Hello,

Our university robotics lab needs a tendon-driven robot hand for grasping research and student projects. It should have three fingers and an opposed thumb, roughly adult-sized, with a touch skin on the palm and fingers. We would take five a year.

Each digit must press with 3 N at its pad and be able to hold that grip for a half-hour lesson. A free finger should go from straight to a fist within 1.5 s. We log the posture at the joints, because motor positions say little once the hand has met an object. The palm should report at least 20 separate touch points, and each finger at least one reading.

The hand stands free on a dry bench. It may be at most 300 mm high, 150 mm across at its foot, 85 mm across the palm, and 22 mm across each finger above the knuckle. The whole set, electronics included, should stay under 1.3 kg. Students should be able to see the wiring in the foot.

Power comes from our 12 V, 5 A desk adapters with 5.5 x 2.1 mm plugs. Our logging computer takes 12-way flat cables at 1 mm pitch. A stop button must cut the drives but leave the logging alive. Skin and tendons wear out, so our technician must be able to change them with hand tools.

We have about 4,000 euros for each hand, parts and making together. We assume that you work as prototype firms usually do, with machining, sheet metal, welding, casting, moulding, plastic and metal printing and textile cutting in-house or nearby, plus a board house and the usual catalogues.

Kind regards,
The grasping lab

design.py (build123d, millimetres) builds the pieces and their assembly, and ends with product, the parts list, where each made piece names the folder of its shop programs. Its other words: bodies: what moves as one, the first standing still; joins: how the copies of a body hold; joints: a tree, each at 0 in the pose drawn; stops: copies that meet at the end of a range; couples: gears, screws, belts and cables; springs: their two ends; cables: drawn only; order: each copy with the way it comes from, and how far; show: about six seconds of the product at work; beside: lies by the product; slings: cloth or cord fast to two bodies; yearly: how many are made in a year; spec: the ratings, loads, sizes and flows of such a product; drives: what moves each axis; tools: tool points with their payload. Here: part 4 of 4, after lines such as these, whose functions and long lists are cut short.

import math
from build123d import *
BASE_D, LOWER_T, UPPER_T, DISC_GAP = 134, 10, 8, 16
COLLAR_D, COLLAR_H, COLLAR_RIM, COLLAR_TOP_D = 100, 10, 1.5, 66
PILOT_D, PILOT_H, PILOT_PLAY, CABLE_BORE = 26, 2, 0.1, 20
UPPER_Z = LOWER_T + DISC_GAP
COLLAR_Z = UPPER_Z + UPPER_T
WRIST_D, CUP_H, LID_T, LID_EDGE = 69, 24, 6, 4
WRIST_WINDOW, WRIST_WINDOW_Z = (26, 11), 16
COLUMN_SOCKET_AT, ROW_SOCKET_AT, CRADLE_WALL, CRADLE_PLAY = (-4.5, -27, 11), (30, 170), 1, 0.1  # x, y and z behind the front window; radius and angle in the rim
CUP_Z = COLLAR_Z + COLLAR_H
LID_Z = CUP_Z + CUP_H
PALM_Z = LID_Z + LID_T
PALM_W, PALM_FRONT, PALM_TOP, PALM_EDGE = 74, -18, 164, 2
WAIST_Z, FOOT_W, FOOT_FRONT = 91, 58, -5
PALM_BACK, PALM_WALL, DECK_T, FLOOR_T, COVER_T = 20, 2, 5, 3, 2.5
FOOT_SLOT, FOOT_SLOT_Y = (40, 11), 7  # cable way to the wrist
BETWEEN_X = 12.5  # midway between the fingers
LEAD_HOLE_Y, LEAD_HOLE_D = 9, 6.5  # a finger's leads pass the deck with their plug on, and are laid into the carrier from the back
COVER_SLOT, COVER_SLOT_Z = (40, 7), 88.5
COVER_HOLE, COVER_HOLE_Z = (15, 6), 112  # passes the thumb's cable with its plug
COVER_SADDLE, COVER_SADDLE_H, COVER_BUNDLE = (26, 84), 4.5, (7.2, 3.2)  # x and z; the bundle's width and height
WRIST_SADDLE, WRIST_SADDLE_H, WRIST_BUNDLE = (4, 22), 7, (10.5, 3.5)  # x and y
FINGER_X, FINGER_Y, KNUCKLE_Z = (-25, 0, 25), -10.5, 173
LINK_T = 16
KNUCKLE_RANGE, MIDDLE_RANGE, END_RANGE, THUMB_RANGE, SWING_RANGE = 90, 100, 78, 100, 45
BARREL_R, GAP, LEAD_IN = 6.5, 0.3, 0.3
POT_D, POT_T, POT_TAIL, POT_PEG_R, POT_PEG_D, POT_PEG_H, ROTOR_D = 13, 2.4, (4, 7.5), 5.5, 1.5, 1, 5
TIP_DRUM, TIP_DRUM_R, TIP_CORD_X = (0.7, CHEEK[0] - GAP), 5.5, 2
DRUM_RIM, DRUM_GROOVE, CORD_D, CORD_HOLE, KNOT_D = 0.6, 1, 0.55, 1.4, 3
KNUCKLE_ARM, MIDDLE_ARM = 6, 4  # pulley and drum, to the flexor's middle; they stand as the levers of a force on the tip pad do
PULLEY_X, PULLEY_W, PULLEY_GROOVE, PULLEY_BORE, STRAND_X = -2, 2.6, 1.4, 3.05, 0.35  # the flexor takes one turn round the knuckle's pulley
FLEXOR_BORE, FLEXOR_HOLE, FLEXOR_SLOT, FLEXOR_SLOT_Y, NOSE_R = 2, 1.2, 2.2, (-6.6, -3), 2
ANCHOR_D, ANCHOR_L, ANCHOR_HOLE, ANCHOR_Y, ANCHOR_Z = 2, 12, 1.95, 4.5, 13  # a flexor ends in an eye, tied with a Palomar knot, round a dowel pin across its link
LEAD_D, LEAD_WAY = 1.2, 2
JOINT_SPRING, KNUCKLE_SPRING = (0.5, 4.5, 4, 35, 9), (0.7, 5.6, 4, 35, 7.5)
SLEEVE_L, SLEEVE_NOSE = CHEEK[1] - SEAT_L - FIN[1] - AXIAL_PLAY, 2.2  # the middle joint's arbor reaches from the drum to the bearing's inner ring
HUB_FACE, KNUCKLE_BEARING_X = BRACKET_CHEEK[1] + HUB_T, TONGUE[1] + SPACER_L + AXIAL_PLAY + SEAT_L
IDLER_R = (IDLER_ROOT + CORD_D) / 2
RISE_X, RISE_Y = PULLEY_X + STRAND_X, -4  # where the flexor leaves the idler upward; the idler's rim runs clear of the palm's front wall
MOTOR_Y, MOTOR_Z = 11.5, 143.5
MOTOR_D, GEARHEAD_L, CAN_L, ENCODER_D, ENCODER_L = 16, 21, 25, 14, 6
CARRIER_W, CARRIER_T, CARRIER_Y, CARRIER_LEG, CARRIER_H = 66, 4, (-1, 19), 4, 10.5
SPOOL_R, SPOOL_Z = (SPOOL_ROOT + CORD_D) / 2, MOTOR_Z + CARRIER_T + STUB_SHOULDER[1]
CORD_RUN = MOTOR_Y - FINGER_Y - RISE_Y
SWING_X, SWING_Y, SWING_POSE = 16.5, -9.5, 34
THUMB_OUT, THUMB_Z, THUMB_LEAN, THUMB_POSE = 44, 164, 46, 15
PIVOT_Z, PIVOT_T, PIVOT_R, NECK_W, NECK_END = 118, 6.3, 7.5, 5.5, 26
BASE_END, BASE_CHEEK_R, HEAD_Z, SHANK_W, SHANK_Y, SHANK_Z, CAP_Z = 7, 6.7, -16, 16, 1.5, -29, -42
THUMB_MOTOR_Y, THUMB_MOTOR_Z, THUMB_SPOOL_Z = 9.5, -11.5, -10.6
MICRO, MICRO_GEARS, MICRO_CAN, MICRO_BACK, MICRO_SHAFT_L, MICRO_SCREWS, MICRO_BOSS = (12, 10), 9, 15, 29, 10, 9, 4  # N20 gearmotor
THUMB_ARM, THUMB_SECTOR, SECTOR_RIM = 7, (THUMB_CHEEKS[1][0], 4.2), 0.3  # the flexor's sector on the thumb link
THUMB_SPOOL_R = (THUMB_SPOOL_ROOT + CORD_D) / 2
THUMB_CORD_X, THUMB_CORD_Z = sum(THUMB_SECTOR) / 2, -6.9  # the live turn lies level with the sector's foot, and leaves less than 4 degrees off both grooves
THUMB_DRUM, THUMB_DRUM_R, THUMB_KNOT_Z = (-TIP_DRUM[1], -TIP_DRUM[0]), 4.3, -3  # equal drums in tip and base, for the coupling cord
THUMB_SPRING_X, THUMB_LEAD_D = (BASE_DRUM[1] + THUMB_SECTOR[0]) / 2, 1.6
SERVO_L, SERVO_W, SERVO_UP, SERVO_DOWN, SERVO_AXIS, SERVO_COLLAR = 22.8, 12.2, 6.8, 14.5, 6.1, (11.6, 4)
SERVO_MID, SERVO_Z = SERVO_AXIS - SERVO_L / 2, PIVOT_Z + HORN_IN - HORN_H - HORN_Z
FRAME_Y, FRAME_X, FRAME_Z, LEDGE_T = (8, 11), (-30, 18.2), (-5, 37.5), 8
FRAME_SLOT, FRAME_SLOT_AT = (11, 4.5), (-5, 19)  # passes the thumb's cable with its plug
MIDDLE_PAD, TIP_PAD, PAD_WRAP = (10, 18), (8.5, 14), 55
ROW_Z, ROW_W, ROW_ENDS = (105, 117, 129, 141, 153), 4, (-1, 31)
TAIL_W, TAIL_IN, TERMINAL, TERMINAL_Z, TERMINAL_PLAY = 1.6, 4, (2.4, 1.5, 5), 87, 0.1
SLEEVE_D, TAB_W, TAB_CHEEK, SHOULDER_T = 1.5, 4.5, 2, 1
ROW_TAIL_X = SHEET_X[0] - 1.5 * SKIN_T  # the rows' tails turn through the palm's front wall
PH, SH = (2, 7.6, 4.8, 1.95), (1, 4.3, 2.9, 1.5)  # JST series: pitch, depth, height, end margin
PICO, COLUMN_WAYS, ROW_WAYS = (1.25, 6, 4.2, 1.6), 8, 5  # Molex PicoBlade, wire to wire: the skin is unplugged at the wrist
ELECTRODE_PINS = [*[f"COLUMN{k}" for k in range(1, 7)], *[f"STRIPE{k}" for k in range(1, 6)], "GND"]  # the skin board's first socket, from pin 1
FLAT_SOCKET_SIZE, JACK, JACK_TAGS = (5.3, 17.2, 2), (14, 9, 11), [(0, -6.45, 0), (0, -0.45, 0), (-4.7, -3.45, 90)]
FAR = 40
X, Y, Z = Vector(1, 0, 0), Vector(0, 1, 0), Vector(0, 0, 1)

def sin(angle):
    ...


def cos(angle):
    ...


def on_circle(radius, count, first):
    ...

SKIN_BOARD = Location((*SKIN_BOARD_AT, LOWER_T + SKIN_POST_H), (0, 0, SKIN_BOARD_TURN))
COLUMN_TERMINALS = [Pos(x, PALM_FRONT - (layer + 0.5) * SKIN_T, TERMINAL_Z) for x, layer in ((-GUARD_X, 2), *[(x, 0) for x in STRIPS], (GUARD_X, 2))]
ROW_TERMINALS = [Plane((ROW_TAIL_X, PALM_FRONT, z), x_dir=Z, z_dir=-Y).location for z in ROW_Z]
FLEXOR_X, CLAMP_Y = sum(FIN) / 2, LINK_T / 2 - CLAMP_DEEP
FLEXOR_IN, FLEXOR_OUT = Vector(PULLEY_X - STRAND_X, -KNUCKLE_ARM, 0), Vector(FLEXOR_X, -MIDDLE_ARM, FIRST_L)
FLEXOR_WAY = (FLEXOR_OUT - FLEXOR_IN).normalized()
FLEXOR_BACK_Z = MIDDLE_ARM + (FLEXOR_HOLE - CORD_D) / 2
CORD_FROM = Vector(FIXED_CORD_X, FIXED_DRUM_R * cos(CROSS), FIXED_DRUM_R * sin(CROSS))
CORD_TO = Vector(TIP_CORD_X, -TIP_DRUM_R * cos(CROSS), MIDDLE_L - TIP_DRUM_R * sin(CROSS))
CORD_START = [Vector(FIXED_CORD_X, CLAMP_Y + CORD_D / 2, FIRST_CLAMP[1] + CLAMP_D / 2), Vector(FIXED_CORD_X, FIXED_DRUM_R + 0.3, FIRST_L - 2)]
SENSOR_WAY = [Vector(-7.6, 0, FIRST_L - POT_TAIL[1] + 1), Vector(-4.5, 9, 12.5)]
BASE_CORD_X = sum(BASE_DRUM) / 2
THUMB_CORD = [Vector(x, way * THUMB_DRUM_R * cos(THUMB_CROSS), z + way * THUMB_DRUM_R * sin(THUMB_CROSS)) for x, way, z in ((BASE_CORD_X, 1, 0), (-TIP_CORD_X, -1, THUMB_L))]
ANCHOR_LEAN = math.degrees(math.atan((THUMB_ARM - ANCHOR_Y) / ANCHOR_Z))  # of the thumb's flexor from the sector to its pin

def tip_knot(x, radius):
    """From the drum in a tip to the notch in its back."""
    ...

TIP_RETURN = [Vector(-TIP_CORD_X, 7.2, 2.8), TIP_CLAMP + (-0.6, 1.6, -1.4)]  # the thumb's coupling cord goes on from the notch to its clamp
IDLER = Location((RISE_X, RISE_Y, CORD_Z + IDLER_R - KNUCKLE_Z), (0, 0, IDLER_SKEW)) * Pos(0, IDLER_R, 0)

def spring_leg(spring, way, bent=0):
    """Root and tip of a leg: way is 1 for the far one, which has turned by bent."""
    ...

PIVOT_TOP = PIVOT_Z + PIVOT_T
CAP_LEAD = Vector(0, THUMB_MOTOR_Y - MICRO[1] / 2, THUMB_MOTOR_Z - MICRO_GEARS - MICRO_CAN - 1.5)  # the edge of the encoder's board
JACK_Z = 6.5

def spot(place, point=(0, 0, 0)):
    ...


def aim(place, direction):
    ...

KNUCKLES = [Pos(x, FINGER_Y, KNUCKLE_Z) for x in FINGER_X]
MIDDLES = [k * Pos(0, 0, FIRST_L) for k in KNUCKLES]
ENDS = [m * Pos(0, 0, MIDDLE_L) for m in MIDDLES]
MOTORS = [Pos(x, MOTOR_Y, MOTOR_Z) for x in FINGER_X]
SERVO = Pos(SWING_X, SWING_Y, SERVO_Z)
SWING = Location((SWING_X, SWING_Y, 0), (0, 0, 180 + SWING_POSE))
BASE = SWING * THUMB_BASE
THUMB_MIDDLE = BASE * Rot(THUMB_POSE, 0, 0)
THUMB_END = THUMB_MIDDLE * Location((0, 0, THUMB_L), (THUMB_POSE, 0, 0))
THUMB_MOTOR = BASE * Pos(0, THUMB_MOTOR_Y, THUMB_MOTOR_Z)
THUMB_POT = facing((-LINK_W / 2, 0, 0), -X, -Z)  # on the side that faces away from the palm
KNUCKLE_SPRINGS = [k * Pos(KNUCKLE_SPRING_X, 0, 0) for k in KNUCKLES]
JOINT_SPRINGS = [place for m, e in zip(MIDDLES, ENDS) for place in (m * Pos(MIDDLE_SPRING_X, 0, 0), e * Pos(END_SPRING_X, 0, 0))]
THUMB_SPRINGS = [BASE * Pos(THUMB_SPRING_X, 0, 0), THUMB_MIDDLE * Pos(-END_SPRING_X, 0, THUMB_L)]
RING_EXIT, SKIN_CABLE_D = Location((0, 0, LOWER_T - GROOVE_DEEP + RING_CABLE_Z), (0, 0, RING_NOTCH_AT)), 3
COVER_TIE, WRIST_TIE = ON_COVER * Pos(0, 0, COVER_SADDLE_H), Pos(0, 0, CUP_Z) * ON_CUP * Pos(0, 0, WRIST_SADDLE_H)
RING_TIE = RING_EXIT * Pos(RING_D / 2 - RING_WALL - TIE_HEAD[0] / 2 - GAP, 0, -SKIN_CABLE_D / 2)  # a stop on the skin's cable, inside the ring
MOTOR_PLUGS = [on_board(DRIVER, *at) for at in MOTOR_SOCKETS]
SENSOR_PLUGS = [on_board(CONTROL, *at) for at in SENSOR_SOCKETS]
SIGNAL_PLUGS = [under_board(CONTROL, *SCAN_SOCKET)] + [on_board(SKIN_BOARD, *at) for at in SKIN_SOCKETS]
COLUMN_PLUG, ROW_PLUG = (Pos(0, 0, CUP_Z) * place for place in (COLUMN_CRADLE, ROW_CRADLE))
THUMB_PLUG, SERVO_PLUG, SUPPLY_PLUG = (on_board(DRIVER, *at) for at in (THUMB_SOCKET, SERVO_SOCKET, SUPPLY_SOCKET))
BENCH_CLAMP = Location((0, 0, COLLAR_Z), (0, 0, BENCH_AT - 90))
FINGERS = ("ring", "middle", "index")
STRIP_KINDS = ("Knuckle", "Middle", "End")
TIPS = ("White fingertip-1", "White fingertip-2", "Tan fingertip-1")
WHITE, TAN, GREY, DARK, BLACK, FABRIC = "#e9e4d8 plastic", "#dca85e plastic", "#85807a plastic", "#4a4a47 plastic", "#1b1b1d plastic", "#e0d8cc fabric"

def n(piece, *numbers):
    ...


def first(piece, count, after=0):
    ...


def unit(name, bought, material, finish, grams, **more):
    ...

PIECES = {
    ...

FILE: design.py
    **unit("Sensor socket", "JST SH connector, board side, 4-way", "PA6", BLACK, 0.1),
    **unit("Sensor plug", "JST SH plug, 4-way", "PA6", BLACK, 0.1),
    **unit("Servo socket", "JST PH connector, board side, 3-way, 2 A", "PA6", BLACK, 0.3),
    **unit("Servo plug", "JST PH plug, 3-way, 2 A", "PA6", BLACK, 0.2),
    **unit("Signal socket", "JST SH connector, board side, 12-way", "PA6", BLACK, 0.3),
    **unit("Signal plug", "JST SH plug, 12-way", "PA6", BLACK, 0.2),
    **unit("Skin terminal", "piercing crimp terminal for flat conductors, 1.6 wide, tinned, with solder tag and heat-shrink sleeve", "phosphor bronze", BLACK, 0.05),
    **unit("Column socket", "PicoBlade wire-to-wire connector, keyed, 8-way, 1 A", "PA6", BLACK, 0.25),
    **unit("Column plug", "PicoBlade plug, keyed, 8-way, 1 A", "PA6", BLACK, 0.2),
    **unit("Row socket", "PicoBlade wire-to-wire connector, keyed, 5-way, 1 A", "PA6", BLACK, 0.15),
    **unit("Row plug", "PicoBlade plug, keyed, 5-way, 1 A", "PA6", BLACK, 0.12),
    **unit("Supply socket", "DC socket 5.5 x 2.1 for boards, 12 V 5 A", "PBT", BLACK, 1.6),
    **unit("Supply plug", "DC plug 5.5 x 2.1 of a 12 V 5 A desk adapter", "PVC", BLACK, 3),
    **unit("Box header", "box header connector 2x8, 2.54 mm pitch", "PBT", BLACK, 2),
    **unit("Ribbon plug", "IDC ribbon plug, 16-way", "PBT", BLACK, 2.2),
    **unit("Flat cable socket", "FFC connector, 12-way, 1 mm pitch", "PA6", BLACK, 0.5),
    **unit("Ribbon", "ribbon cable, 16-way, 1.27 mm pitch, 28 AWG", "PVC", "#d9d2cf plastic", 6, flexible=True),
    **unit("Long flat cable", "flat flexible cable, 12-way, 1 mm pitch, to the logging computer", "PET", "#dcd8d2 plastic", 1.2, flexible=True),
    **unit("Short flat cable", "flat flexible cable, 12-way, 1 mm pitch, to the logging computer", "PET", "#dcd8d2 plastic", 0.8, flexible=True),
    **unit("Stop switch", "latching push switch for boards, 30 V 0.1 A, opens when pressed", "PBT", BLACK, 2),
}


def xyz(vector):
    return [round(v, 3) for v in Vector(vector)]


def bearing(*numbers, rings=("outer", "inner")):
    return [f"Bearing {ring} ring-{k}" for k in numbers for ring in rings]


def rings(kind, number):
    return [f"{kind} bearing {ring} ring-{number}" for ring in ("outer", "inner")]


def outer(*numbers):
    return bearing(*numbers, rings=["outer"])


def inner(*numbers):
    return bearing(*numbers, rings=["inner"])


def hinge(name, on, moves, place, axis, span=None):
    return {"name": name, "type": "hinge", "on": on, "moves": moves, "at": xyz(spot(place)), "axis": xyz(aim(place, axis)), **({"range": list(span)} if span else {})}


def joined(how, host, *parts):
    return [[part, host, how] for part in parts]


def spring(copy, sizes, place, near, far, bent=0):
    return {"copy": copy, "from": [near, xyz(spot(place, spring_leg(sizes, -1)[1]))], "to": [far, xyz(spot(place, spring_leg(sizes, 1, bent)[1]))]}


def put(parts, way=None, travel=25, **more):
    return {"put": [parts] if isinstance(parts, str) else list(parts), **({"from": xyz(Vector(way).normalized()), "travel": travel} if way else {}), **more}


def group(name, *steps):
    return {"group": name, "steps": list(steps)}


BODIES, JOINS, JOINTS, STOPS, COUPLES, SPRINGS, SLINGS, DRIVES, TOOLS, FINGER_GROUPS = {"palm": []}, [], [], [], [], [], [], [], [], []

# One tendon bends a finger's knuckle and middle joint against their springs; a crossed cord makes the end joint follow the middle one.
# Closing freely, the springs keep the two within 12 degrees of their ranges' ratio, and within 1 degree at the pinch; once a link meets an object, the others close on.
TENDON_TRAVEL = math.radians(KNUCKLE_ARM * KNUCKLE_RANGE + MIDDLE_ARM * MIDDLE_RANGE)
for i, finger in enumerate(FINGERS):
    k, odd, even, b = i + 1, 2 * i + 1, 2 * i + 2, 6 * i
    near, middle, tip, spool, idler, pulley = (f"{finger} {part}" for part in ("first link", "middle link", "tip", "spool", "idler", "pulley"))
    knuckle, middle_joint, end_joint = (f"{finger} {joint}" for joint in ("knuckle", "middle joint", "end joint"))
    link, mid_link, bracket = f"First link-{k}", f"Middle link-{k}", f"Knuckle bracket-{k}"
    near_patches, middle_patches = n("Seam patch", 6 + odd, 6 + even), n("Seam patch", 12 + odd, 12 + even)
    BODIES[near] = [link, f"Knuckle pin-{k}", *inner(b + 1, b + 2), f"Angle sensor rotor-{odd}", *outer(b + 3, b + 4), f"Angle sensor-{even}", f"Clamp screw-{k}", *n("Knuckle spacer", odd, even),
                    f"First pad-{k}", *n("Band", odd, even), f"Joint spring-{odd}", *n("Middle strip", odd, even), f"Middle backing-{k}", *near_patches]
    BODIES[middle] = [mid_link, f"Middle pin-{k}", *inner(b + 3, b + 4), f"Angle sensor rotor-{even}", *outer(b + 5, b + 6), f"Anchor pin-{k}", f"Middle pad-{k}",
                      f"Joint spring-{even}", f"Joint sleeve-{k}", f"Shim-{k}", *n("End strip", odd, even), f"End backing-{k}", *middle_patches]
    BODIES[tip] = [TIPS[i], f"Joint pin-{k}", *inner(b + 5, b + 6), f"Joint arbor-{k}", f"Tip pad-{k}"]
    BODIES[spool] = [f"Spool-{k}", f"Finger motor shaft-{k}", f"Spool set screw-{k}", *n("Spool bearing outer ring", odd, even)]
    BODIES[idler], BODIES[pulley] = [f"Idler-{k}"], [f"Knuckle pulley-{k}"]
    JOINS += [*joined("press", bracket, *n("Knuckle hub", odd, even), f"Idler pin-{k}"), *joined("press", f"Knuckle hub-{odd}", *outer(b + 1)), *joined("press", f"Knuckle hub-{even}", *outer(b + 2)),
              *joined("glue", f"Knuckle hub-{even}", f"Angle sensor-{odd}"), *joined("press", link, f"Knuckle pin-{k}", *outer(b + 3, b + 4)),
              *joined("glue", link, f"Angle sensor-{even}", f"First pad-{k}", *n("Band", odd, even), *n("Middle strip", odd, even), *near_patches),
              *joined("press", mid_link, f"Middle pin-{k}", f"Anchor pin-{k}", *outer(b + 5, b + 6)),
              *joined("glue", mid_link, f"Middle pad-{k}", *n("End strip", odd, even), *middle_patches), [f"Joint pin-{k}", TIPS[i], "press"], [f"Tip pad-{k}", TIPS[i], "glue"],
              *[[f"Seam patch-{after + j}", f"{strip} strip-{j}", "glue"] for after, strip in ((0, "Knuckle"), (6, "Middle"), (12, "End")) for j in (odd, even)],
              *[[f"{strip} backing-{k}", f"{strip} strip-{j}", "glue"] for strip in STRIP_KINDS for j in (odd, even)],
              [f"Spool stub-{k}", "Motor carrier-1", "press"], *joined("press", f"Spool-{k}", *n("Spool bearing outer ring", odd, even))]
    JOINTS += [hinge(knuckle, "palm", near, KNUCKLES[i], X, (0, KNUCKLE_RANGE)) | ({"after": {"thumb swing": -SWING_RANGE - SWING_POSE}} if finger == "index" else {}),
               hinge(middle_joint, near, middle, MIDDLES[i], X, (0, MIDDLE_RANGE)), hinge(end_joint, middle, tip, ENDS[i], X, (0, END_RANGE)),
               hinge(spool, "palm", spool, MOTORS[i], Z), hinge(idler, "palm", idler, KNUCKLES[i] * IDLER, X), hinge(pulley, "palm", pulley, KNUCKLES[i] * Pos(PULLEY_X, 0, 0), X)]
    STOPS += [{"joint": knuckle, "at": at, "between": [link, bracket]} for at in (0, KNUCKLE_RANGE)]
    COUPLES += [{"follows": middle_joint, "drive": knuckle, "ratio": MIDDLE_RANGE / KNUCKLE_RANGE, "cable": True},
                {"follows": end_joint, "drive": middle_joint, "ratio": END_RANGE / MIDDLE_RANGE, "cable": True},
                {"follows": spool, "drive": knuckle, "ratio": math.degrees(TENDON_TRAVEL / SPOOL_R) / KNUCKLE_RANGE, "cable": True}]
    SPRINGS += [spring(f"Knuckle spring-{k}", KNUCKLE_SPRING, KNUCKLE_SPRINGS[i], "palm", near), spring(f"Joint spring-{odd}", JOINT_SPRING, JOINT_SPRINGS[odd - 1], near, middle),
                spring(f"Joint spring-{even}", JOINT_SPRING, JOINT_SPRINGS[even - 1], middle, tip)]
    SLINGS += [[copy, *pair] for strip, pair in zip(STRIP_KINDS, (("palm", near), (near, middle), (middle, tip))) for copy in (*n(f"{strip} strip", odd, even), f"{strip} backing-{k}")]
    DRIVES += [{"joint": knuckle, "by": [f"Finger motor-{k}", f"Finger motor shaft-{k}"], "rated": 0.36, "peak": 0.45, "speed": 90}]  # 75 N in the tendon at 0.26 A and 95 N at the limit of 0.32 A, less a fifth for the oiled idler and pulley
    TOOLS += [{"on": TIPS[i], "at": xyz(spot(ENDS[i], (0, -LINK_T / 2, TIP_PAD[1]))), "payload_kg": 0.3}]
    FINGER_GROUPS += [group(finger + " links",
                            put(f"Joint sleeve-{k}"), put(f"Joint spring-{odd}", X), put(link, -Z, aside={f"Joint sleeve-{k}": [-SLEEVE_NOSE, 0, 0]}),
                            put(f"Clamp screw-{k}", Y), put(near_patches, -Y), put(bearing(b + 4), X), put(mid_link, Z),
                            put(f"Middle pin-{k}", X), put(f"Shim-{k}", -X), put(bearing(b + 3), -X), put([f"Angle sensor-{even}", f"Angle sensor rotor-{even}"], -X), put(f"Anchor pin-{k}", -X),
                            put(bearing(b + 5), -X), put(bearing(b + 6), X), put(middle_patches, -Y), put([f"Joint spring-{even}", f"Joint arbor-{k}"], Z), put(TIPS[i], Z), put(f"Joint pin-{k}", X)),
                      *[group(f"{finger} {strip} strips", put(f"{strip} backing-{k}"), put(n(f"{strip} strip", odd, even), -Y)) for strip in STRIP_KINDS],
                      group(spool, put(f"Spool-{k}"), *[put(rings("Spool", j), -Z) for j in (even, odd)]),
                      group(finger + " finger",
                            put(bracket), put(f"Knuckle hub-{odd}", -X), put(f"Knuckle hub-{even}", X),
                            put(f"Idler-{k}", aim(IDLER, Y)), put(f"Idler pin-{k}", aim(IDLER, X)), put([f"Knuckle spring-{k}", f"Spring arbor-{k}"], Z), put(f"Knuckle pulley-{k}", Z),
                            put(f"@{finger} links", Z), put(f"Knuckle pin-{k}", X, 30), put(f"Knuckle spacer-{odd}", -X), put(f"Knuckle spacer-{even}", X),
                            put(bearing(b + 1), -X), put(bearing(b + 2), X), put([f"Angle sensor-{odd}", f"Angle sensor rotor-{odd}"], X))]

# The servo swings the thumb, which hangs on two ball bearings of its own. A motor in its base link winds the tendon off the thumb link's sector; a crossed cord makes the end joint follow.
# Each bending joint is free for 100 degrees; with nothing in the hand, the thumb comes to rest on the fingers or the palm before that.
THUMB_BEND, THUMB_SWING = (-THUMB_POSE, THUMB_RANGE - THUMB_POSE), (-SWING_RANGE - SWING_POSE, SWING_RANGE - SWING_POSE)
BODIES["thumb base"] = ["Pivot piece-1", "Servo horn-1", "Swing pin-1", *first("Swing bearing inner ring", 2), "Side bar-1", "Bar screw-1", "Bar pin-1", "Thumb base-1", "Motor cap-1", "Rail screw-1",
                        "Thumb motor-1", *first("Thumb motor screw", 2), "Thumb bearing outer ring-1", *outer(19, 20), "Angle sensor-7", "Thumb spring-1"]
BODIES["thumb link"] = ["Thumb link-1", "Knuckle pin-4", *inner(19, 20), "Angle sensor rotor-7", *first("Bush", 2), "Anchor pin-4", *n("Shim", 4, 5), "Thumb spring-2", "Joint arbor-4"]
BODIES["thumb tip"] = ["Thumb tip-1", "Joint pin-4", "Joint arbor-5", "Clamp screw-4"]
BODIES["thumb spool"] = ["Thumb spool-1", "Thumb motor shaft-1", "Thumb set screw-1", "Thumb bearing inner ring-1"]
JOINS += [*joined("press", "Pivot piece-1", "Swing pin-1", "Bar pin-1"), ["Bar pin-1", "Side bar-1", "press"], *joined("press", "Servo frame-1", *first("Swing bearing outer ring", 2)),
          *joined("press", "Thumb base-1", "Thumb bearing outer ring-1", *outer(19, 20)), ["Angle sensor-7", "Thumb base-1", "glue"],
          *joined("press", "Thumb link-1", "Knuckle pin-4", "Anchor pin-4", *first("Bush", 2)), ["Joint pin-4", "Thumb tip-1", "press"]]

JOINTS += [hinge("thumb swing", "palm", "thumb base", SWING * Pos(0, 0, PIVOT_Z), Z, THUMB_SWING), hinge("thumb middle joint", "thumb base", "thumb link", BASE, X, THUMB_BEND),
           hinge("thumb end joint", "thumb link", "thumb tip", THUMB_END, X, THUMB_BEND), hinge("thumb spool", "thumb base", "thumb spool", THUMB_MOTOR, Z)]
COUPLES += [{"follows": "thumb end joint", "drive": "thumb middle joint", "ratio": 1, "cable": True},
            {"follows": "thumb spool", "drive": "thumb middle joint", "ratio": THUMB_ARM / THUMB_SPOOL_R, "cable": True}]
SPRINGS += [spring("Thumb spring-1", JOINT_SPRING, THUMB_SPRINGS[0], "thumb base", "thumb link", THUMB_POSE), spring("Thumb spring-2", JOINT_SPRING, THUMB_SPRINGS[1], "thumb link", "thumb tip", THUMB_POSE)]
DRIVES += [{"joint": "thumb swing", "by": ["Servo-1", "Servo horn-1"], "rated": 0.3, "peak": 0.9, "speed": 60},
           {"joint": "thumb middle joint", "by": ["Thumb motor-1", "Thumb motor shaft-1"], "rated": 0.24, "peak": 0.36, "speed": 90}]  # 40 N in the tendon at 0.2 A and 58 N at the limit of 0.26 A, less a tenth for friction
TOOLS += [{"on": "Thumb tip-1", "at": xyz(spot(THUMB_END, (0, -LINK_T / 2, TIP_PAD[1]))), "payload_kg": 0.3}]

COLUMNS = [*first("Column", 4), "Inner column-1", "Outer column-1"]
ROWS = ["Long row-1", *first("Short row", 2), *n("Long row", 2, 3)]
TERMINALS = dict(zip(first("Skin terminal", 13), ["Guard row-1", *COLUMNS, "Guard row-1", *ROWS]))
DRIVER_SOCKETS = ["Stack socket-1", *first("Motor socket", 3), "Thumb socket-1", "Servo socket-1", "Supply socket-1"]
CONTROL_PARTS = [*first("Sensor socket", 3), *first("Box header", 3), "Flat cable socket-1", "Stop switch-1"]
JOINS += [["Cover tie-1", "Back cover-1", "tie"], ["Wrist tie-1", "Wrist cup-1", "tie"], *joined("press", "Wrist cup-1", *first("Small insert", 4)), *joined("press", "Wrist lid-1", *first("Insert", 4)),
          *joined("press", "Palm-1", *first("Small insert", 6, 4), *first("Insert", 10, 4)),
          *joined("glue", "Palm-1", *COLUMNS, *first("Knuckle strip", 6), *first("Seam patch", 6), "Palm sheet-1"), *[[column, patch, "glue"] for column, patch in zip(COLUMNS, first("Seam patch", 6))],
          *joined("glue", "Row spacer-1", "Palm sheet-1", "Palm cover-1"), *joined("glue", "Palm cover-1", *ROWS, "Guard row-1"),
          *[[terminal, electrode, "crimp"] for terminal, electrode in TERMINALS.items()], *joined("glue", "Palm-1", *TERMINALS), *joined("glue", "Wrist cup-1", "Column socket-1", "Row socket-1"),
          *joined("solder", "Driver board-1", *DRIVER_SOCKETS), *joined("solder", "Control board-1", "Stack header-1", "Signal socket-1", *CONTROL_PARTS),
          *joined("solder", "Skin board-1", *n("Signal socket", 2, 3)), *joined("solder", "Adapter board-1", "Box header-4", "Flat cable socket-2"),
          *[[f"{kind} plug-{j}", f"{kind} socket-{j}", "press"] for kind, count in (("Motor", 3), ("Thumb", 1), ("Sensor", 3), ("Servo", 1), ("Signal", 3), ("Column", 1), ("Row", 1), ("Supply", 1)) for j in range(1, count + 1)],
          *[[f"Ribbon plug-{j}", f"Box header-{h}", "press"] for j, h in ((1, 1), (2, 2), (3, 4))], *joined("crimp", "Ribbon-1", *first("Ribbon plug", 3)),
          ["Long flat cable-1", "Flat cable socket-1", "press"], ["Short flat cable-1", "Flat cable socket-2", "press"]]

OUT, ALONG, BACK, SIDE = aim(SWING, Y), aim(BASE, Z), aim(BASE, Y), aim(BASE, X)
LINK_WAY, TIP_WAY = aim(THUMB_MIDDLE, Z), aim(THUMB_END, Z)
# Set screws and motor screws get thread locker; idlers and pulleys a drop of oil. Each digit is built with its cords in place and its plug on its leads.
# A coupling cord is drawn taut with the joints straight and clamped, and can be set again at its screw. The flexors' tails pass the deck with their fingers,
# and are led through the guard and tied to the spools while the carrier is still outside the palm; the motors then take up the slack.
# The middle joint's sleeve goes into the first link inside its spring, and is then slid nose first into the bearing's seat.
# A sensed joint gets its pin first; shims, bearings and sensor then slide over the pin's ends, and the bearings' seats get a drop of retaining compound.
# The skin board's lead ends in two sockets, which pass the base's bore and are seated in the cup. The skin's own wires end in two plugs, which go on once the palm is closed;
# the rows' wires pass the palm's wall with their bare contacts, which are then clicked into their plug.
ORDER = [
    *FINGER_GROUPS,
    group("motors", put("Motor carrier-1"), put(first("Spool stub", 3), Z), *[put([f"Finger motor-{k}", f"Finger motor shaft-{k}"], -Z) for k in (1, 2, 3)], put(first("Motor screw", 6), Z),
          put("Spool guard-1", path=[[0, CARRIER_LEG + GAP, 0], [0, 0, 25]]), *[put(f"@{finger} spool", Z) for finger in FINGERS], put(first("Spool set screw", 3), Y)),
    group("swing", put("Servo frame-1"), put(rings("Swing", 1), -Z, 8), put(rings("Swing", 2), Z), put("Pivot piece-1", -Y), put("Swing pin-1", Z, 30), put(["Servo-1", "Servo horn-1"], -Z, FAR),
          put(first("Servo screw", 2), -Z)),
    group("thumb links", put("Thumb link-1"), put("Bush-1", -SIDE), put("Bush-2", SIDE), put("Anchor pin-4", -SIDE), put(["Thumb spring-2", "Joint arbor-5"], LINK_WAY), put("Thumb tip-1", TIP_WAY),
          put("Joint pin-4", SIDE), put("Clamp screw-4", -SIDE)),
    group("thumb", put("Thumb base-1"), put("Thumb spool-1", -ALONG, FAR), put(rings("Thumb", 1), -ALONG), put(["Thumb motor-1", "Thumb motor shaft-1"], -ALONG, FAR),
          put(first("Thumb motor screw", 2), ALONG), put("Thumb set screw-1", -BACK), put(["Thumb spring-1", "Joint arbor-4"], ALONG), put("@thumb links", LINK_WAY), put("Knuckle pin-4", SIDE, 30),
          put("Shim-4", -SIDE), put("Shim-5", SIDE), put(bearing(19), -SIDE), put(bearing(20), SIDE), put(["Angle sensor-7", "Angle sensor rotor-7"], -SIDE),
          put("Motor cap-1", -ALONG), put("Side bar-1", -ALONG, 60), put("Rail screw-1", BACK)),
    group("cover", put("Palm cover-1"), put([*ROWS, "Guard row-1"], Y), put("Row spacer-1", Y), put(n("Skin terminal", 1, 8), -Z), put(first("Skin terminal", 5, 8), Y)),
    *[group(f"column {j}", put(column), put(f"Skin terminal-{j + 1}", -Z)) for j, column in enumerate(COLUMNS, 1)],
    group("palm", put("Palm-1"), put(first("Small insert", 6, 4), Z), put(first("Insert", 10, 4), Y, FAR), put(first("Seam patch", 6), -Y), *[put(f"@column {j}", -Y) for j in range(1, 7)],
          put("Palm sheet-1", -Y), put("@cover", -Y)),
    group("lid", put("Wrist lid-1"), put(first("Insert", 4), Z)),
    group("skin board", put("Skin board-1"), put(n("Signal socket", 2, 3), Z), *[put(f"Signal plug-{j}", aim(SIGNAL_PLUGS[j - 1], X)) for j in (2, 3)]),
    group("control board", put("Control board-1"), put(CONTROL_PARTS, Z), put(["Stack header-1", "Signal socket-1"], -Z)),
    group("boards", put("Driver board-1"), put(DRIVER_SOCKETS, Z), put(first("Standoff", 4), Z), put(first("Foot", 4), -Z), put("@control board", Z), put(first("Pan screw", 4, 4), Z),
          put([*first("Motor plug", 3), "Thumb plug-1", *first("Sensor plug", 3), "Signal plug-1"], aim(THUMB_PLUG, X)), put(["Servo plug-1", "Supply plug-1"], aim(SERVO_PLUG, X)), put(n("Ribbon plug", 1, 2), Z)),
    group("adapter", put("Adapter board-1"), put("Flat cable socket-2", Z), put("Box header-4", -Z), put("Ribbon plug-3", -Z)),
    put("Lower disc-1"), put(first("Skin board post", 2), Z), put("@skin board", Z), put(first("Skin board screw", 2), Z), put("Spacer ring-1", Z), put("Ring tie-1", in_place="tied"), put("Upper disc-1", Z),
    put(first("Base washer", 6), Z), put(first("Base bolt", 6), Z, FAR), put("Collar-1", Z), put("Wrist cup-1", Z), put(first("Small insert", 4), Z), put(first("Wrist screw", 4), Z, 50),
    put(["Column socket-1", "Row socket-1"], Z), put("@lid", Z), put(first("Small screw", 4), Z), put("@palm", Z),
    put(first("Cap screw", 4), path=[[0, 0, 25], [0, FAR, 0]]),
    put("@swing", path=[[0, 5, 0], xyz(-OUT * 14), [0, 60, 0]]), put(first("Frame screw", 4), Y, FAR),
    *[put(f"@{finger} finger", Z) for finger in FINGERS[::-1]], put(first("Small screw", 6, 4), Z, 120),
    *[put(f"@{finger} {strip} strips", -Y) for strip in STRIP_KINDS for finger in FINGERS], put(first("Band", 6), in_place="wound"), put(first("First pad", 3) + first("Middle pad", 3) + first("Tip pad", 3), -Y),
    put("@thumb", ALONG), put("Bar pin-1", -SIDE), put("Bar screw-1", SIDE), put("@motors", Y, FAR), put(first("Carrier screw", 2), Y, FAR),
    put("Back cover-1", Y), put(first("Pan screw", 4), Y), put("Column plug-1", aim(COLUMN_PLUG, X)), put("Row plug-1", aim(ROW_PLUG, X)), put(["Cover tie-1", "Wrist tie-1"], in_place="tied"),
    put("@boards", Z), put("@adapter", Z), put("Bench clamp-1", Z), put("Base bolt-7", path=[[0, 0, 36], xyz(aim(BENCH_CLAMP, -X) * FAR)]), put(["Ribbon-1", "Long flat cable-1", "Short flat cable-1"], in_place="threaded"),
]


def cable(d, finish, *stops):
    """stops: (point, direction or None, body); a direction that is left out follows the neighbours."""
    stops = [(Vector(s[0]), *s[1:], *(None, "palm")[len(s) - 1:]) if not isinstance(s, Vector) and not isinstance(s[0], (int, float)) else (Vector(s), None, "palm") for s in stops]
    legs = [(b[0] - a[0]).normalized() for a, b in zip(stops, stops[1:])]
    ways = [a + b for a, b in zip([legs[0], *legs], [*legs, legs[-1]])]
    return {"d": d, "finish": finish, "through": [[body, xyz(point), xyz(Vector(way or usual).normalized())] for (point, way, body), usual in zip(stops, ways)]}


def at(place, point, way=None, body="palm"):
    return spot(place, point), way and aim(place, way), body


def round_drum(place, x, radius, angle, body, sense=1):
    """A point on a drum about x, at an angle from +y toward +z."""
    return at(place, (x, radius * cos(angle), radius * sin(angle)), (0, -sense * sin(angle), sense * cos(angle)), body)


def into_plug(place, series, offset=0):
    mouth = series[1] / 2 + 1.5
    return [at(place, (mouth + run, offset, series[2] / 2), -X) for run in (3, 0)]


def out_of_socket(place, series, offset=0):
    return [at(place, (-series[1] / 2 - run, offset, series[2] / 2), -X) for run in (0, 3)]


def down_bore(lane):
    return [((lane, -5, z), -Z) for z in (CUP_Z, UPPER_Z + 2)]


def to_skin_pin(net):
    return into_plug(SIGNAL_PLUGS[1], SH, (ELECTRODE_PINS.index(net) - (len(ELECTRODE_PINS) - 1) / 2) * SH[0])


LINE, JACKET, PALE = "#d8d4c8 cord", "black rubber", "#e6e2da plastic"
CORDS, LEADS, TIP_WAY_BACK = [], [], TIP_RETURN[1] - TIP_RETURN[0]


def to_tip_knot(place, body, x=TIP_CORD_X, radius=TIP_DRUM_R):
    mouth, knot = tip_knot(x, radius)
    return [*[round_drum(place, x, radius, a, body, -1) for a in (135, 95)], at(place, knot, knot - mouth, body)]


# Braided polyethylene line, 0.55 mm, 400 N: a flexor and a coupling cord in each finger and in the thumb
# The turns on the spools, the knots and the flexors' eyes are left out
for i, finger in enumerate(FINGERS):
    near, middle, tip, spool = (f"{finger} {part}" for part in ("first link", "middle link", "tip", "spool"))
    k, m, idler = KNUCKLES[i], MIDDLES[i], KNUCKLES[i] * IDLER
    turn = [round_drum(k, PULLEY_X + STRAND_X * a / 180, KNUCKLE_ARM, a, "palm" if a > 90 else near, -1) for a in (180, 120, 0, -60, -120)]
    end = [(FLEXOR_X, CLAMP_Y - NOSE_R, FLEXOR_BACK_Z), (FLEXOR_X, CLAMP_Y + CORD_D / 2, FLEXOR_BACK_Z + NOSE_R + CORD_D / 2), (FLEXOR_X, ANCHOR_Y + (ANCHOR_D + CORD_D) / 2, ANCHOR_Z)]
    CORDS += [cable(CORD_D, LINE, at(idler, (0, math.sqrt(RISE_X ** 2 + CORD_RUN ** 2 - SPOOL_R ** 2) - IDLER_R, -IDLER_R), -Y, spool), *[round_drum(idler, 0, IDLER_R, a, "palm", -1) for a in (270, 225, 180)],
                    *turn, at(k, FLEXOR_IN, FLEXOR_WAY, near), at(k, FLEXOR_OUT - FLEXOR_WAY * MIDDLE_ARM, FLEXOR_WAY, near), round_drum(m, FLEXOR_X, MIDDLE_ARM, 120, middle, -1),
                    *[at(m, p, way, middle) for p, way in zip(end, (Y, Z, Z))]),
              cable(CORD_D, LINE, at(k, CORD_START[0], None, near), at(k, CORD_START[1], None, near), at(m, CORD_FROM, CORD_TO - CORD_FROM, middle), at(m, CORD_TO, CORD_TO - CORD_FROM, middle), *to_tip_knot(ENDS[i], tip))]
CORDS += [cable(CORD_D, LINE, at(BASE, (THUMB_SPOOL_R, THUMB_MOTOR_Y, THUMB_CORD_Z), -Y, "thumb spool"),
                *[round_drum(THUMB_MIDDLE, THUMB_CORD_X, THUMB_ARM, a, "thumb link", -1) for a in (270 - THUMB_POSE, 215, 180 - ANCHOR_LEAN)],
                at(THUMB_MIDDLE, (THUMB_CORD_X, -ANCHOR_Y, ANCHOR_Z - ANCHOR_D / 2), None, "thumb link")),
          cable(CORD_D, LINE, *[round_drum(BASE, BASE_CORD_X, THUMB_DRUM_R, a, "thumb base") for a in (-40, 0)], *[at(THUMB_MIDDLE, p, THUMB_CORD[1] - THUMB_CORD[0], "thumb link") for p in THUMB_CORD],
                *to_tip_knot(THUMB_END, "thumb tip", -TIP_CORD_X, THUMB_DRUM_R), *[at(THUMB_END, TIP_RETURN[0] + TIP_WAY_BACK * t, TIP_WAY_BACK, "thumb tip") for t in (0.1, 0.9)])]

# The angle sensors' three-core leads: through deck and carrier, down between the motors, and out of the cover as one flat bundle.
# Those of the middle joints have a loop behind the knuckle. Each finger's two share the supply pins of its own plug.
BUNDLE = [(39, 35, 77), (60, 50, 56), (80, 50, 46), (96, 36, 35)]
for j, (i, joint, side, turn, finish) in enumerate(((0, 0, -1, 270, "#b8a79c plastic"), (0, 1, -1, 90, "#a33b32 plastic"), (1, 1, 1, 135, "#c9c2b8 plastic"),
                                                    (1, 0, 1, 225, "#8d8580 plastic"), (2, 1, 1, 45, "#c9c2b8 plastic"), (2, 0, 1, 315, "#b03a5a plastic"))):
    x, y, near, k, lane = side * BETWEEN_X + cos(turn), LEAD_HOLE_Y + sin(turn), f"{FINGERS[i]} first link", KNUCKLES[i], (j - 2.5) * LEAD_D
    if joint:
        start = [*[at(k, p, SENSOR_WAY[1] - SENSOR_WAY[0], near) for p in SENSOR_WAY], (FINGER_X[i] - 2, y, KNUCKLE_Z + 6), ((FINGER_X[i] + x) / 2, y + 9, KNUCKLE_Z + 9), (x, y + 4, KNUCKLE_Z + 5)]
    else:
        start = [at(k, (HUB_FACE + POT_T / 2, POT_TAIL[1], 0), Y), *([(FINGER_X[i], y - 1, KNUCKLE_Z)] if i == 2 else [])]
    LEADS += [cable(LEAD_D, finish, *start, *[((x, y, z), -Z) for z in (PALM_TOP + 2, WAIST_Z + 7)], ((x, PALM_BACK + COVER_T, COVER_SLOT_Z + sin(turn)), Y),
                    *([(x + 12, PALM_BACK + 11, COVER_SADDLE[1] + lane)] if side < 0 else []), at(COVER_TIE, (0, -lane, LEAD_D / 2), X), *[Vector(p) + Z * lane for p in BUNDLE], *into_plug(SENSOR_PLUGS[i], SH, (j % 2 - 0.5) * LEAD_D))]

# Motor cables, six cores each: down through the wrist and out of its rear window
MOTOR_RUNS = [[(2, 39, 55), (16, 54, 50), (35, 53, 44), (60, 44, 33), (84, 22, 19)], [(6, 37, 57), (19, 49, 54), (35, 48, 51), (60, 52, 41), (85, 42, 30)],
              [(11, 35, 55), (23, 44, 49), (35, 44, 43), (54, 36, 40), (76, 22, 28), (94, 11, 17), (108, -3, 10)]]
for x, way, plug in zip(FINGER_X, MOTOR_RUNS, (1, 2, 0)):
    LEADS += [cable(3.5, JACKET, ((0.82 * x, MOTOR_Y - 2, MOTOR_Z - GEARHEAD_L - CAN_L - ENCODER_L), (-x / 100, 0, -1)), (0.5 * x, FOOT_SLOT_Y, LID_Z + 3),
                    at(WRIST_TIE, (0, -WRIST_BUNDLE[1] * x / FINGER_X[2], WRIST_BUNDLE[1] / 2), X), *way, *into_plug(MOTOR_PLUGS[plug], PH))]
THUMB_LOOP, THUMB_RUN = [(8, 34, 103), (12, 33, 89)], [(38, 38, 81), (49, 47, 87), (69, 52, 75), (90, 54, 51), (93, 46, 22)]
NECK_BEND, NECK_BEND_R = SWING * Pos(0, 11.2, 130.7), 5  # the thumb's leads drop from the cap's notch onto the neck, and pass the window on it
for side in (-1, 0, 1):  # the leads of the thumb's motor, encoder and angle sensor, side by side, with a loop outside the cover for the swing
    lane, over = side * THUMB_LEAD_D, PIVOT_TOP + 1.2
    x = (LEAD_D - THUMB_LEAD_D) / 2 - lane
    if side < 1:
        start = [at(BASE, CAP_LEAD + (x, 0, 0), -Z, "thumb base")]
    else:
        start = [at(BASE * THUMB_POT, (POT_TAIL[1], 0, POT_T / 2), X, "thumb base"), *[at(BASE, p, None, "thumb base") for p in ((-8, -1, HEAD_Z - 2), (-3, 0, SHANK_Z), CAP_LEAD + (x, -1, 0))]]
    LEADS += [cable(THUMB_LEAD_D if side < 1 else LEAD_D, JACKET, *start, at(BASE, (x, CAP_LEAD.Y - GAP, THUMB_MOTOR_Z - MICRO_BACK), -Z, "thumb base"),
                    *[round_drum(NECK_BEND, x, NECK_BEND_R, a, "thumb base", -1) for a in (-10, -40)], at(SWING, (1.5 - lane, 10.5, over - GAP), (0.7, -1, 0), "thumb base"), ((SWING_X - 8.4 + lane, SWING_Y + 1, over), Y),
                    ((SWING_X + FRAME_SLOT_AT[0] + lane, SWING_Y + FRAME_Y[1], SERVO_Z + FRAME_SLOT_AT[1]), Y), (BETWEEN_X + 1.8 * lane, MOTOR_Y + 3, COVER_HOLE_Z + 6),
                    ((BETWEEN_X + lane, PALM_BACK + COVER_T, COVER_HOLE_Z), Y), *[Vector(p) + Vector(1, 0, 0.5) * lane for p in THUMB_LOOP], at(COVER_TIE, (0, -1 - lane, LEAD_D + THUMB_LEAD_D / 2), X),
                    *[Vector(p) + Vector(1, -1, 1).normalized() * lane for p in THUMB_RUN], *into_plug(THUMB_PLUG, SH, 1.5 * lane))]
SERVO_RUN, SERVO_CORE_D = [(35, 31, 74), (45, 30, 64), (60, 34, 46), (80, 62, 24), (102, 82, 11)], 0.9
for side, (u, v) in zip((-1, 0, 1), on_circle(SERVO_CORE_D / math.sqrt(3), 3, 90)):  # the servo's three cores: supply, ground and pulse
    lane = side * SERVO_CORE_D
    LEADS += [cable(SERVO_CORE_D, "#d9792b plastic", at(SERVO, (lane, SERVO_W / 2, 2 - SERVO_DOWN), Y), (SWING_X + lane, 8, WAIST_Z - 1.5), ((SWING_X - 0.5 + lane, PALM_BACK + COVER_T, COVER_SLOT_Z - 2), Y),
                    at(COVER_TIE, (0, 2.5 + u, LEAD_D + 1 + v), X), *[Vector(p) + Vector(0.7 * u, v, 0.7 * u) for p in SERVO_RUN], *into_plug(SERVO_PLUG, PH, side * PH[0]))]
LEADS += [cable(3.5, JACKET, at(SUPPLY_PLUG, (JACK[0] / 2 + 18, 0, JACK_Z), X), at(SUPPLY_PLUG, (70, 0, 1.75), X))]

# The skin: column and guard wires leave their terminals in black sleeves, and end in a plug in the wrist's front window. The rows' wires run down inside the palm,
# and leave the cover as a flat lead, which loops to a plug in the wrist's side. From the two sockets, wires go down the base's bore to the skin board.
# The guard's two wires are spliced above the bore, and one goes on to the ground pin
GUARD_SPLICE, GUARD_TURN = down_bore((COLUMN_WAYS - 1) / 2)
LEADS += [cable(0.6, PALE, GUARD_SPLICE, GUARD_TURN, at(SKIN_BOARD, (-26, -7.5, 6)), *to_skin_pin("GND"))]
SLEEVE_FEET = [(-32, -19, 75.5), (-25, -23, 77), (-17, -24, 77.5), (-2, -25, 77.5), (6, -25, 77), (21.5, -23, 77), (26.5, -23, 76), (32, -20, 75)]
for j, (terminal, foot) in enumerate(zip(COLUMN_TERMINALS, SLEEVE_FEET)):
    lane, finish, top = j - 3.5, "#b3342c plastic" if j == 6 else PALE, at(terminal, (0, 0, -TERMINAL[2]), -Z)
    joint, rim = (Vector(foot), Vector(foot) - top[0] + Z * 3), Vector(foot[0] * 0.8, -30, 0).normalized() * (WRIST_D / 2 + 1.5)
    if j == 0:
        onward = [(-3, -12, CUP_Z + 14), GUARD_SPLICE]
    elif j == COLUMN_WAYS - 1:
        onward = [GUARD_SPLICE]
    else:
        onward = [*down_bore(lane), at(SKIN_BOARD, (-26, 0.5 - lane, 6)), *to_skin_pin(f"COLUMN{j}")]
    LEADS += [cable(SLEEVE_D, JACKET, top, at(terminal, (0, 0, -TERMINAL[2] - SHOULDER_T), -Z), joint),
              cable(0.6, finish, joint, rim * 0.93 + Z * (PALM_Z + 0.8), rim + Z * (LID_Z + 1), (COLUMN_SOCKET_AT[0] / 2 + 3 * lane, -WRIST_D / 2 - 4, CUP_Z + WRIST_WINDOW_Z + 1 - abs(lane)),
                    *into_plug(COLUMN_PLUG, PICO, lane * PICO[0])),
              cable(0.6, finish, *out_of_socket(COLUMN_PLUG, PICO, lane * PICO[0]), *onward)]
for j, terminal in enumerate(ROW_TERMINALS):
    lane, finish = j - 2, "#9a9694 plastic"
    LEADS += [cable(0.8, finish, *[at(terminal, (0, 0, -TERMINAL[2] - run), -Z) for run in (0, SHOULDER_T)], *[((ROW_TAIL_X, lane - 6, z), -Z) for z in (ROW_Z[j] - 5, WAIST_Z + 4)],
                    (-30, 3, 87.5 + lane), (-22, 12, 87.5 + lane), ((-17, PALM_BACK + COVER_T, COVER_SLOT_Z + lane), Y), (-18 + lane, 33, 81), (-21 + lane, 38, 63), (-28, 37 + lane, 49), (-46, 20 + lane, 41),
                    (-57 - lane, 4, 46), (-50, 2 - lane, 56), *into_plug(ROW_PLUG, PICO, lane * PICO[0])),
              cable(0.8, finish, *out_of_socket(ROW_PLUG, PICO, lane * PICO[0]), (-11, 2.5 - lane, 58), *[((-4, 2 - lane, h), -Z) for h in (COLLAR_Z + COLLAR_H, COLLAR_Z - PILOT_H)],
                    at(SKIN_BOARD, (-24, 9, 4 + 1.3 * lane)), at(SKIN_BOARD, (-31 - lane, 0, 3), -Y), *to_skin_pin(f"STRIPE{j + 1}"))]
LEADS += [cable(SKIN_CABLE_D, "#9a9694 plastic", at(SIGNAL_PLUGS[2], (SH[1] / 2 + 1.5, 0, SH[2] / 2), X), at(RING_TIE, (0, 0, SKIN_CABLE_D / 2), X), at(RING_EXIT, (BASE_D / 2 - 4, 0, 0), X), (72, 42, 6), (87, 41, 7), (97, 39, 22), into_plug(SIGNAL_PLUGS[0], SH)[1])]

product = {
    "name": "Tendon-driven research hand with touch skin",
    "yearly": 5,
    "pieces": PIECES,
    "bodies": BODIES,
    "joins": JOINS,
    "joints": JOINTS,
    "stops": STOPS,
    "couples": COUPLES,
    "springs": SPRINGS,
    "slings": SLINGS,
    "drives": DRIVES,
    "tools": TOOLS,
    # 12 V, 5 A from a desk adapter, through the barrel socket and a 5 A fuse, feeds the driver board. On it:
    #   motor rail 12 V, 3 A peak, behind a P-MOSFET; the latching stop switch opens it, and so does a watchdog 0.1 s after the controller's loop halts; the logic stays on
    #   four DRV8231A bridges, limited to 0.32 A (fingers) and 0.26 A (thumb), which report their currents; each motor's black cable also carries 3.3 V and its two Hall signals
    #   a grasp is a stall: the rated torques take 0.26 A (0.9 W) and 0.2 A (0.64 W), and are held without a time limit; at the bridges' limits the windings take 1.4 W and 1.1 W
    #   servo rail 8.4 V, 1.8 A peak, stepped down from the motor rail, so that the stop switch cuts it too; orange lead. A shunt reports its current, so that the controller backs off
    #   a blocked swing; a comparator cuts the rail 1 s into a stall and tries again after 6 s, which leaves the servo 1.7 W; its rated torque takes a mean of 0.2 A, under the 0.35 A that trips it
    #   logic rail 3.3 V, 0.3 A, through the stack header to the control board
    # The control board's STM32F103 makes the PWM, counts the encoders, reads the five currents, the fingers' six angle sensors (coloured bundle) and the thumb's (in its black cable),
    # and scans the skin board (grey cable). That drives one row or finger at a time, holds all other rows at ground, and reads the columns near ground. There are no brakes and no fan.
    "cables": CORDS + LEADS,
    "order": ORDER,
    "beside": ["Foot-1", "Ribbon plug-3"],
    "show": [
        {"move": {"ring knuckle": 88, "middle knuckle": 88}, "seconds": 1.2},
        {"move": {"thumb swing": -27, "thumb middle joint": -15}, "seconds": 0.6},
        {"move": {"index knuckle": 27.3, "thumb middle joint": 0}, "seconds": 0.8},
        {"move": {"ring knuckle": 0, "middle knuckle": 0, "index knuckle": 0, "thumb middle joint": -15}, "seconds": 1},
        {"move": {"thumb swing": -70, "thumb middle joint": 35}, "seconds": 1.2},
        {"move": {"thumb swing": 0, "thumb middle joint": 0}, "seconds": 1.2},
    ],
    "spec": {"grams": 1150, "volts": 12, "loads": [{"on": tool["on"], "at": tool["at"], "newtons": 3, "way": xyz(aim(place, Y))} for tool, place in zip(TOOLS, (*ENDS, THUMB_END))]},
}
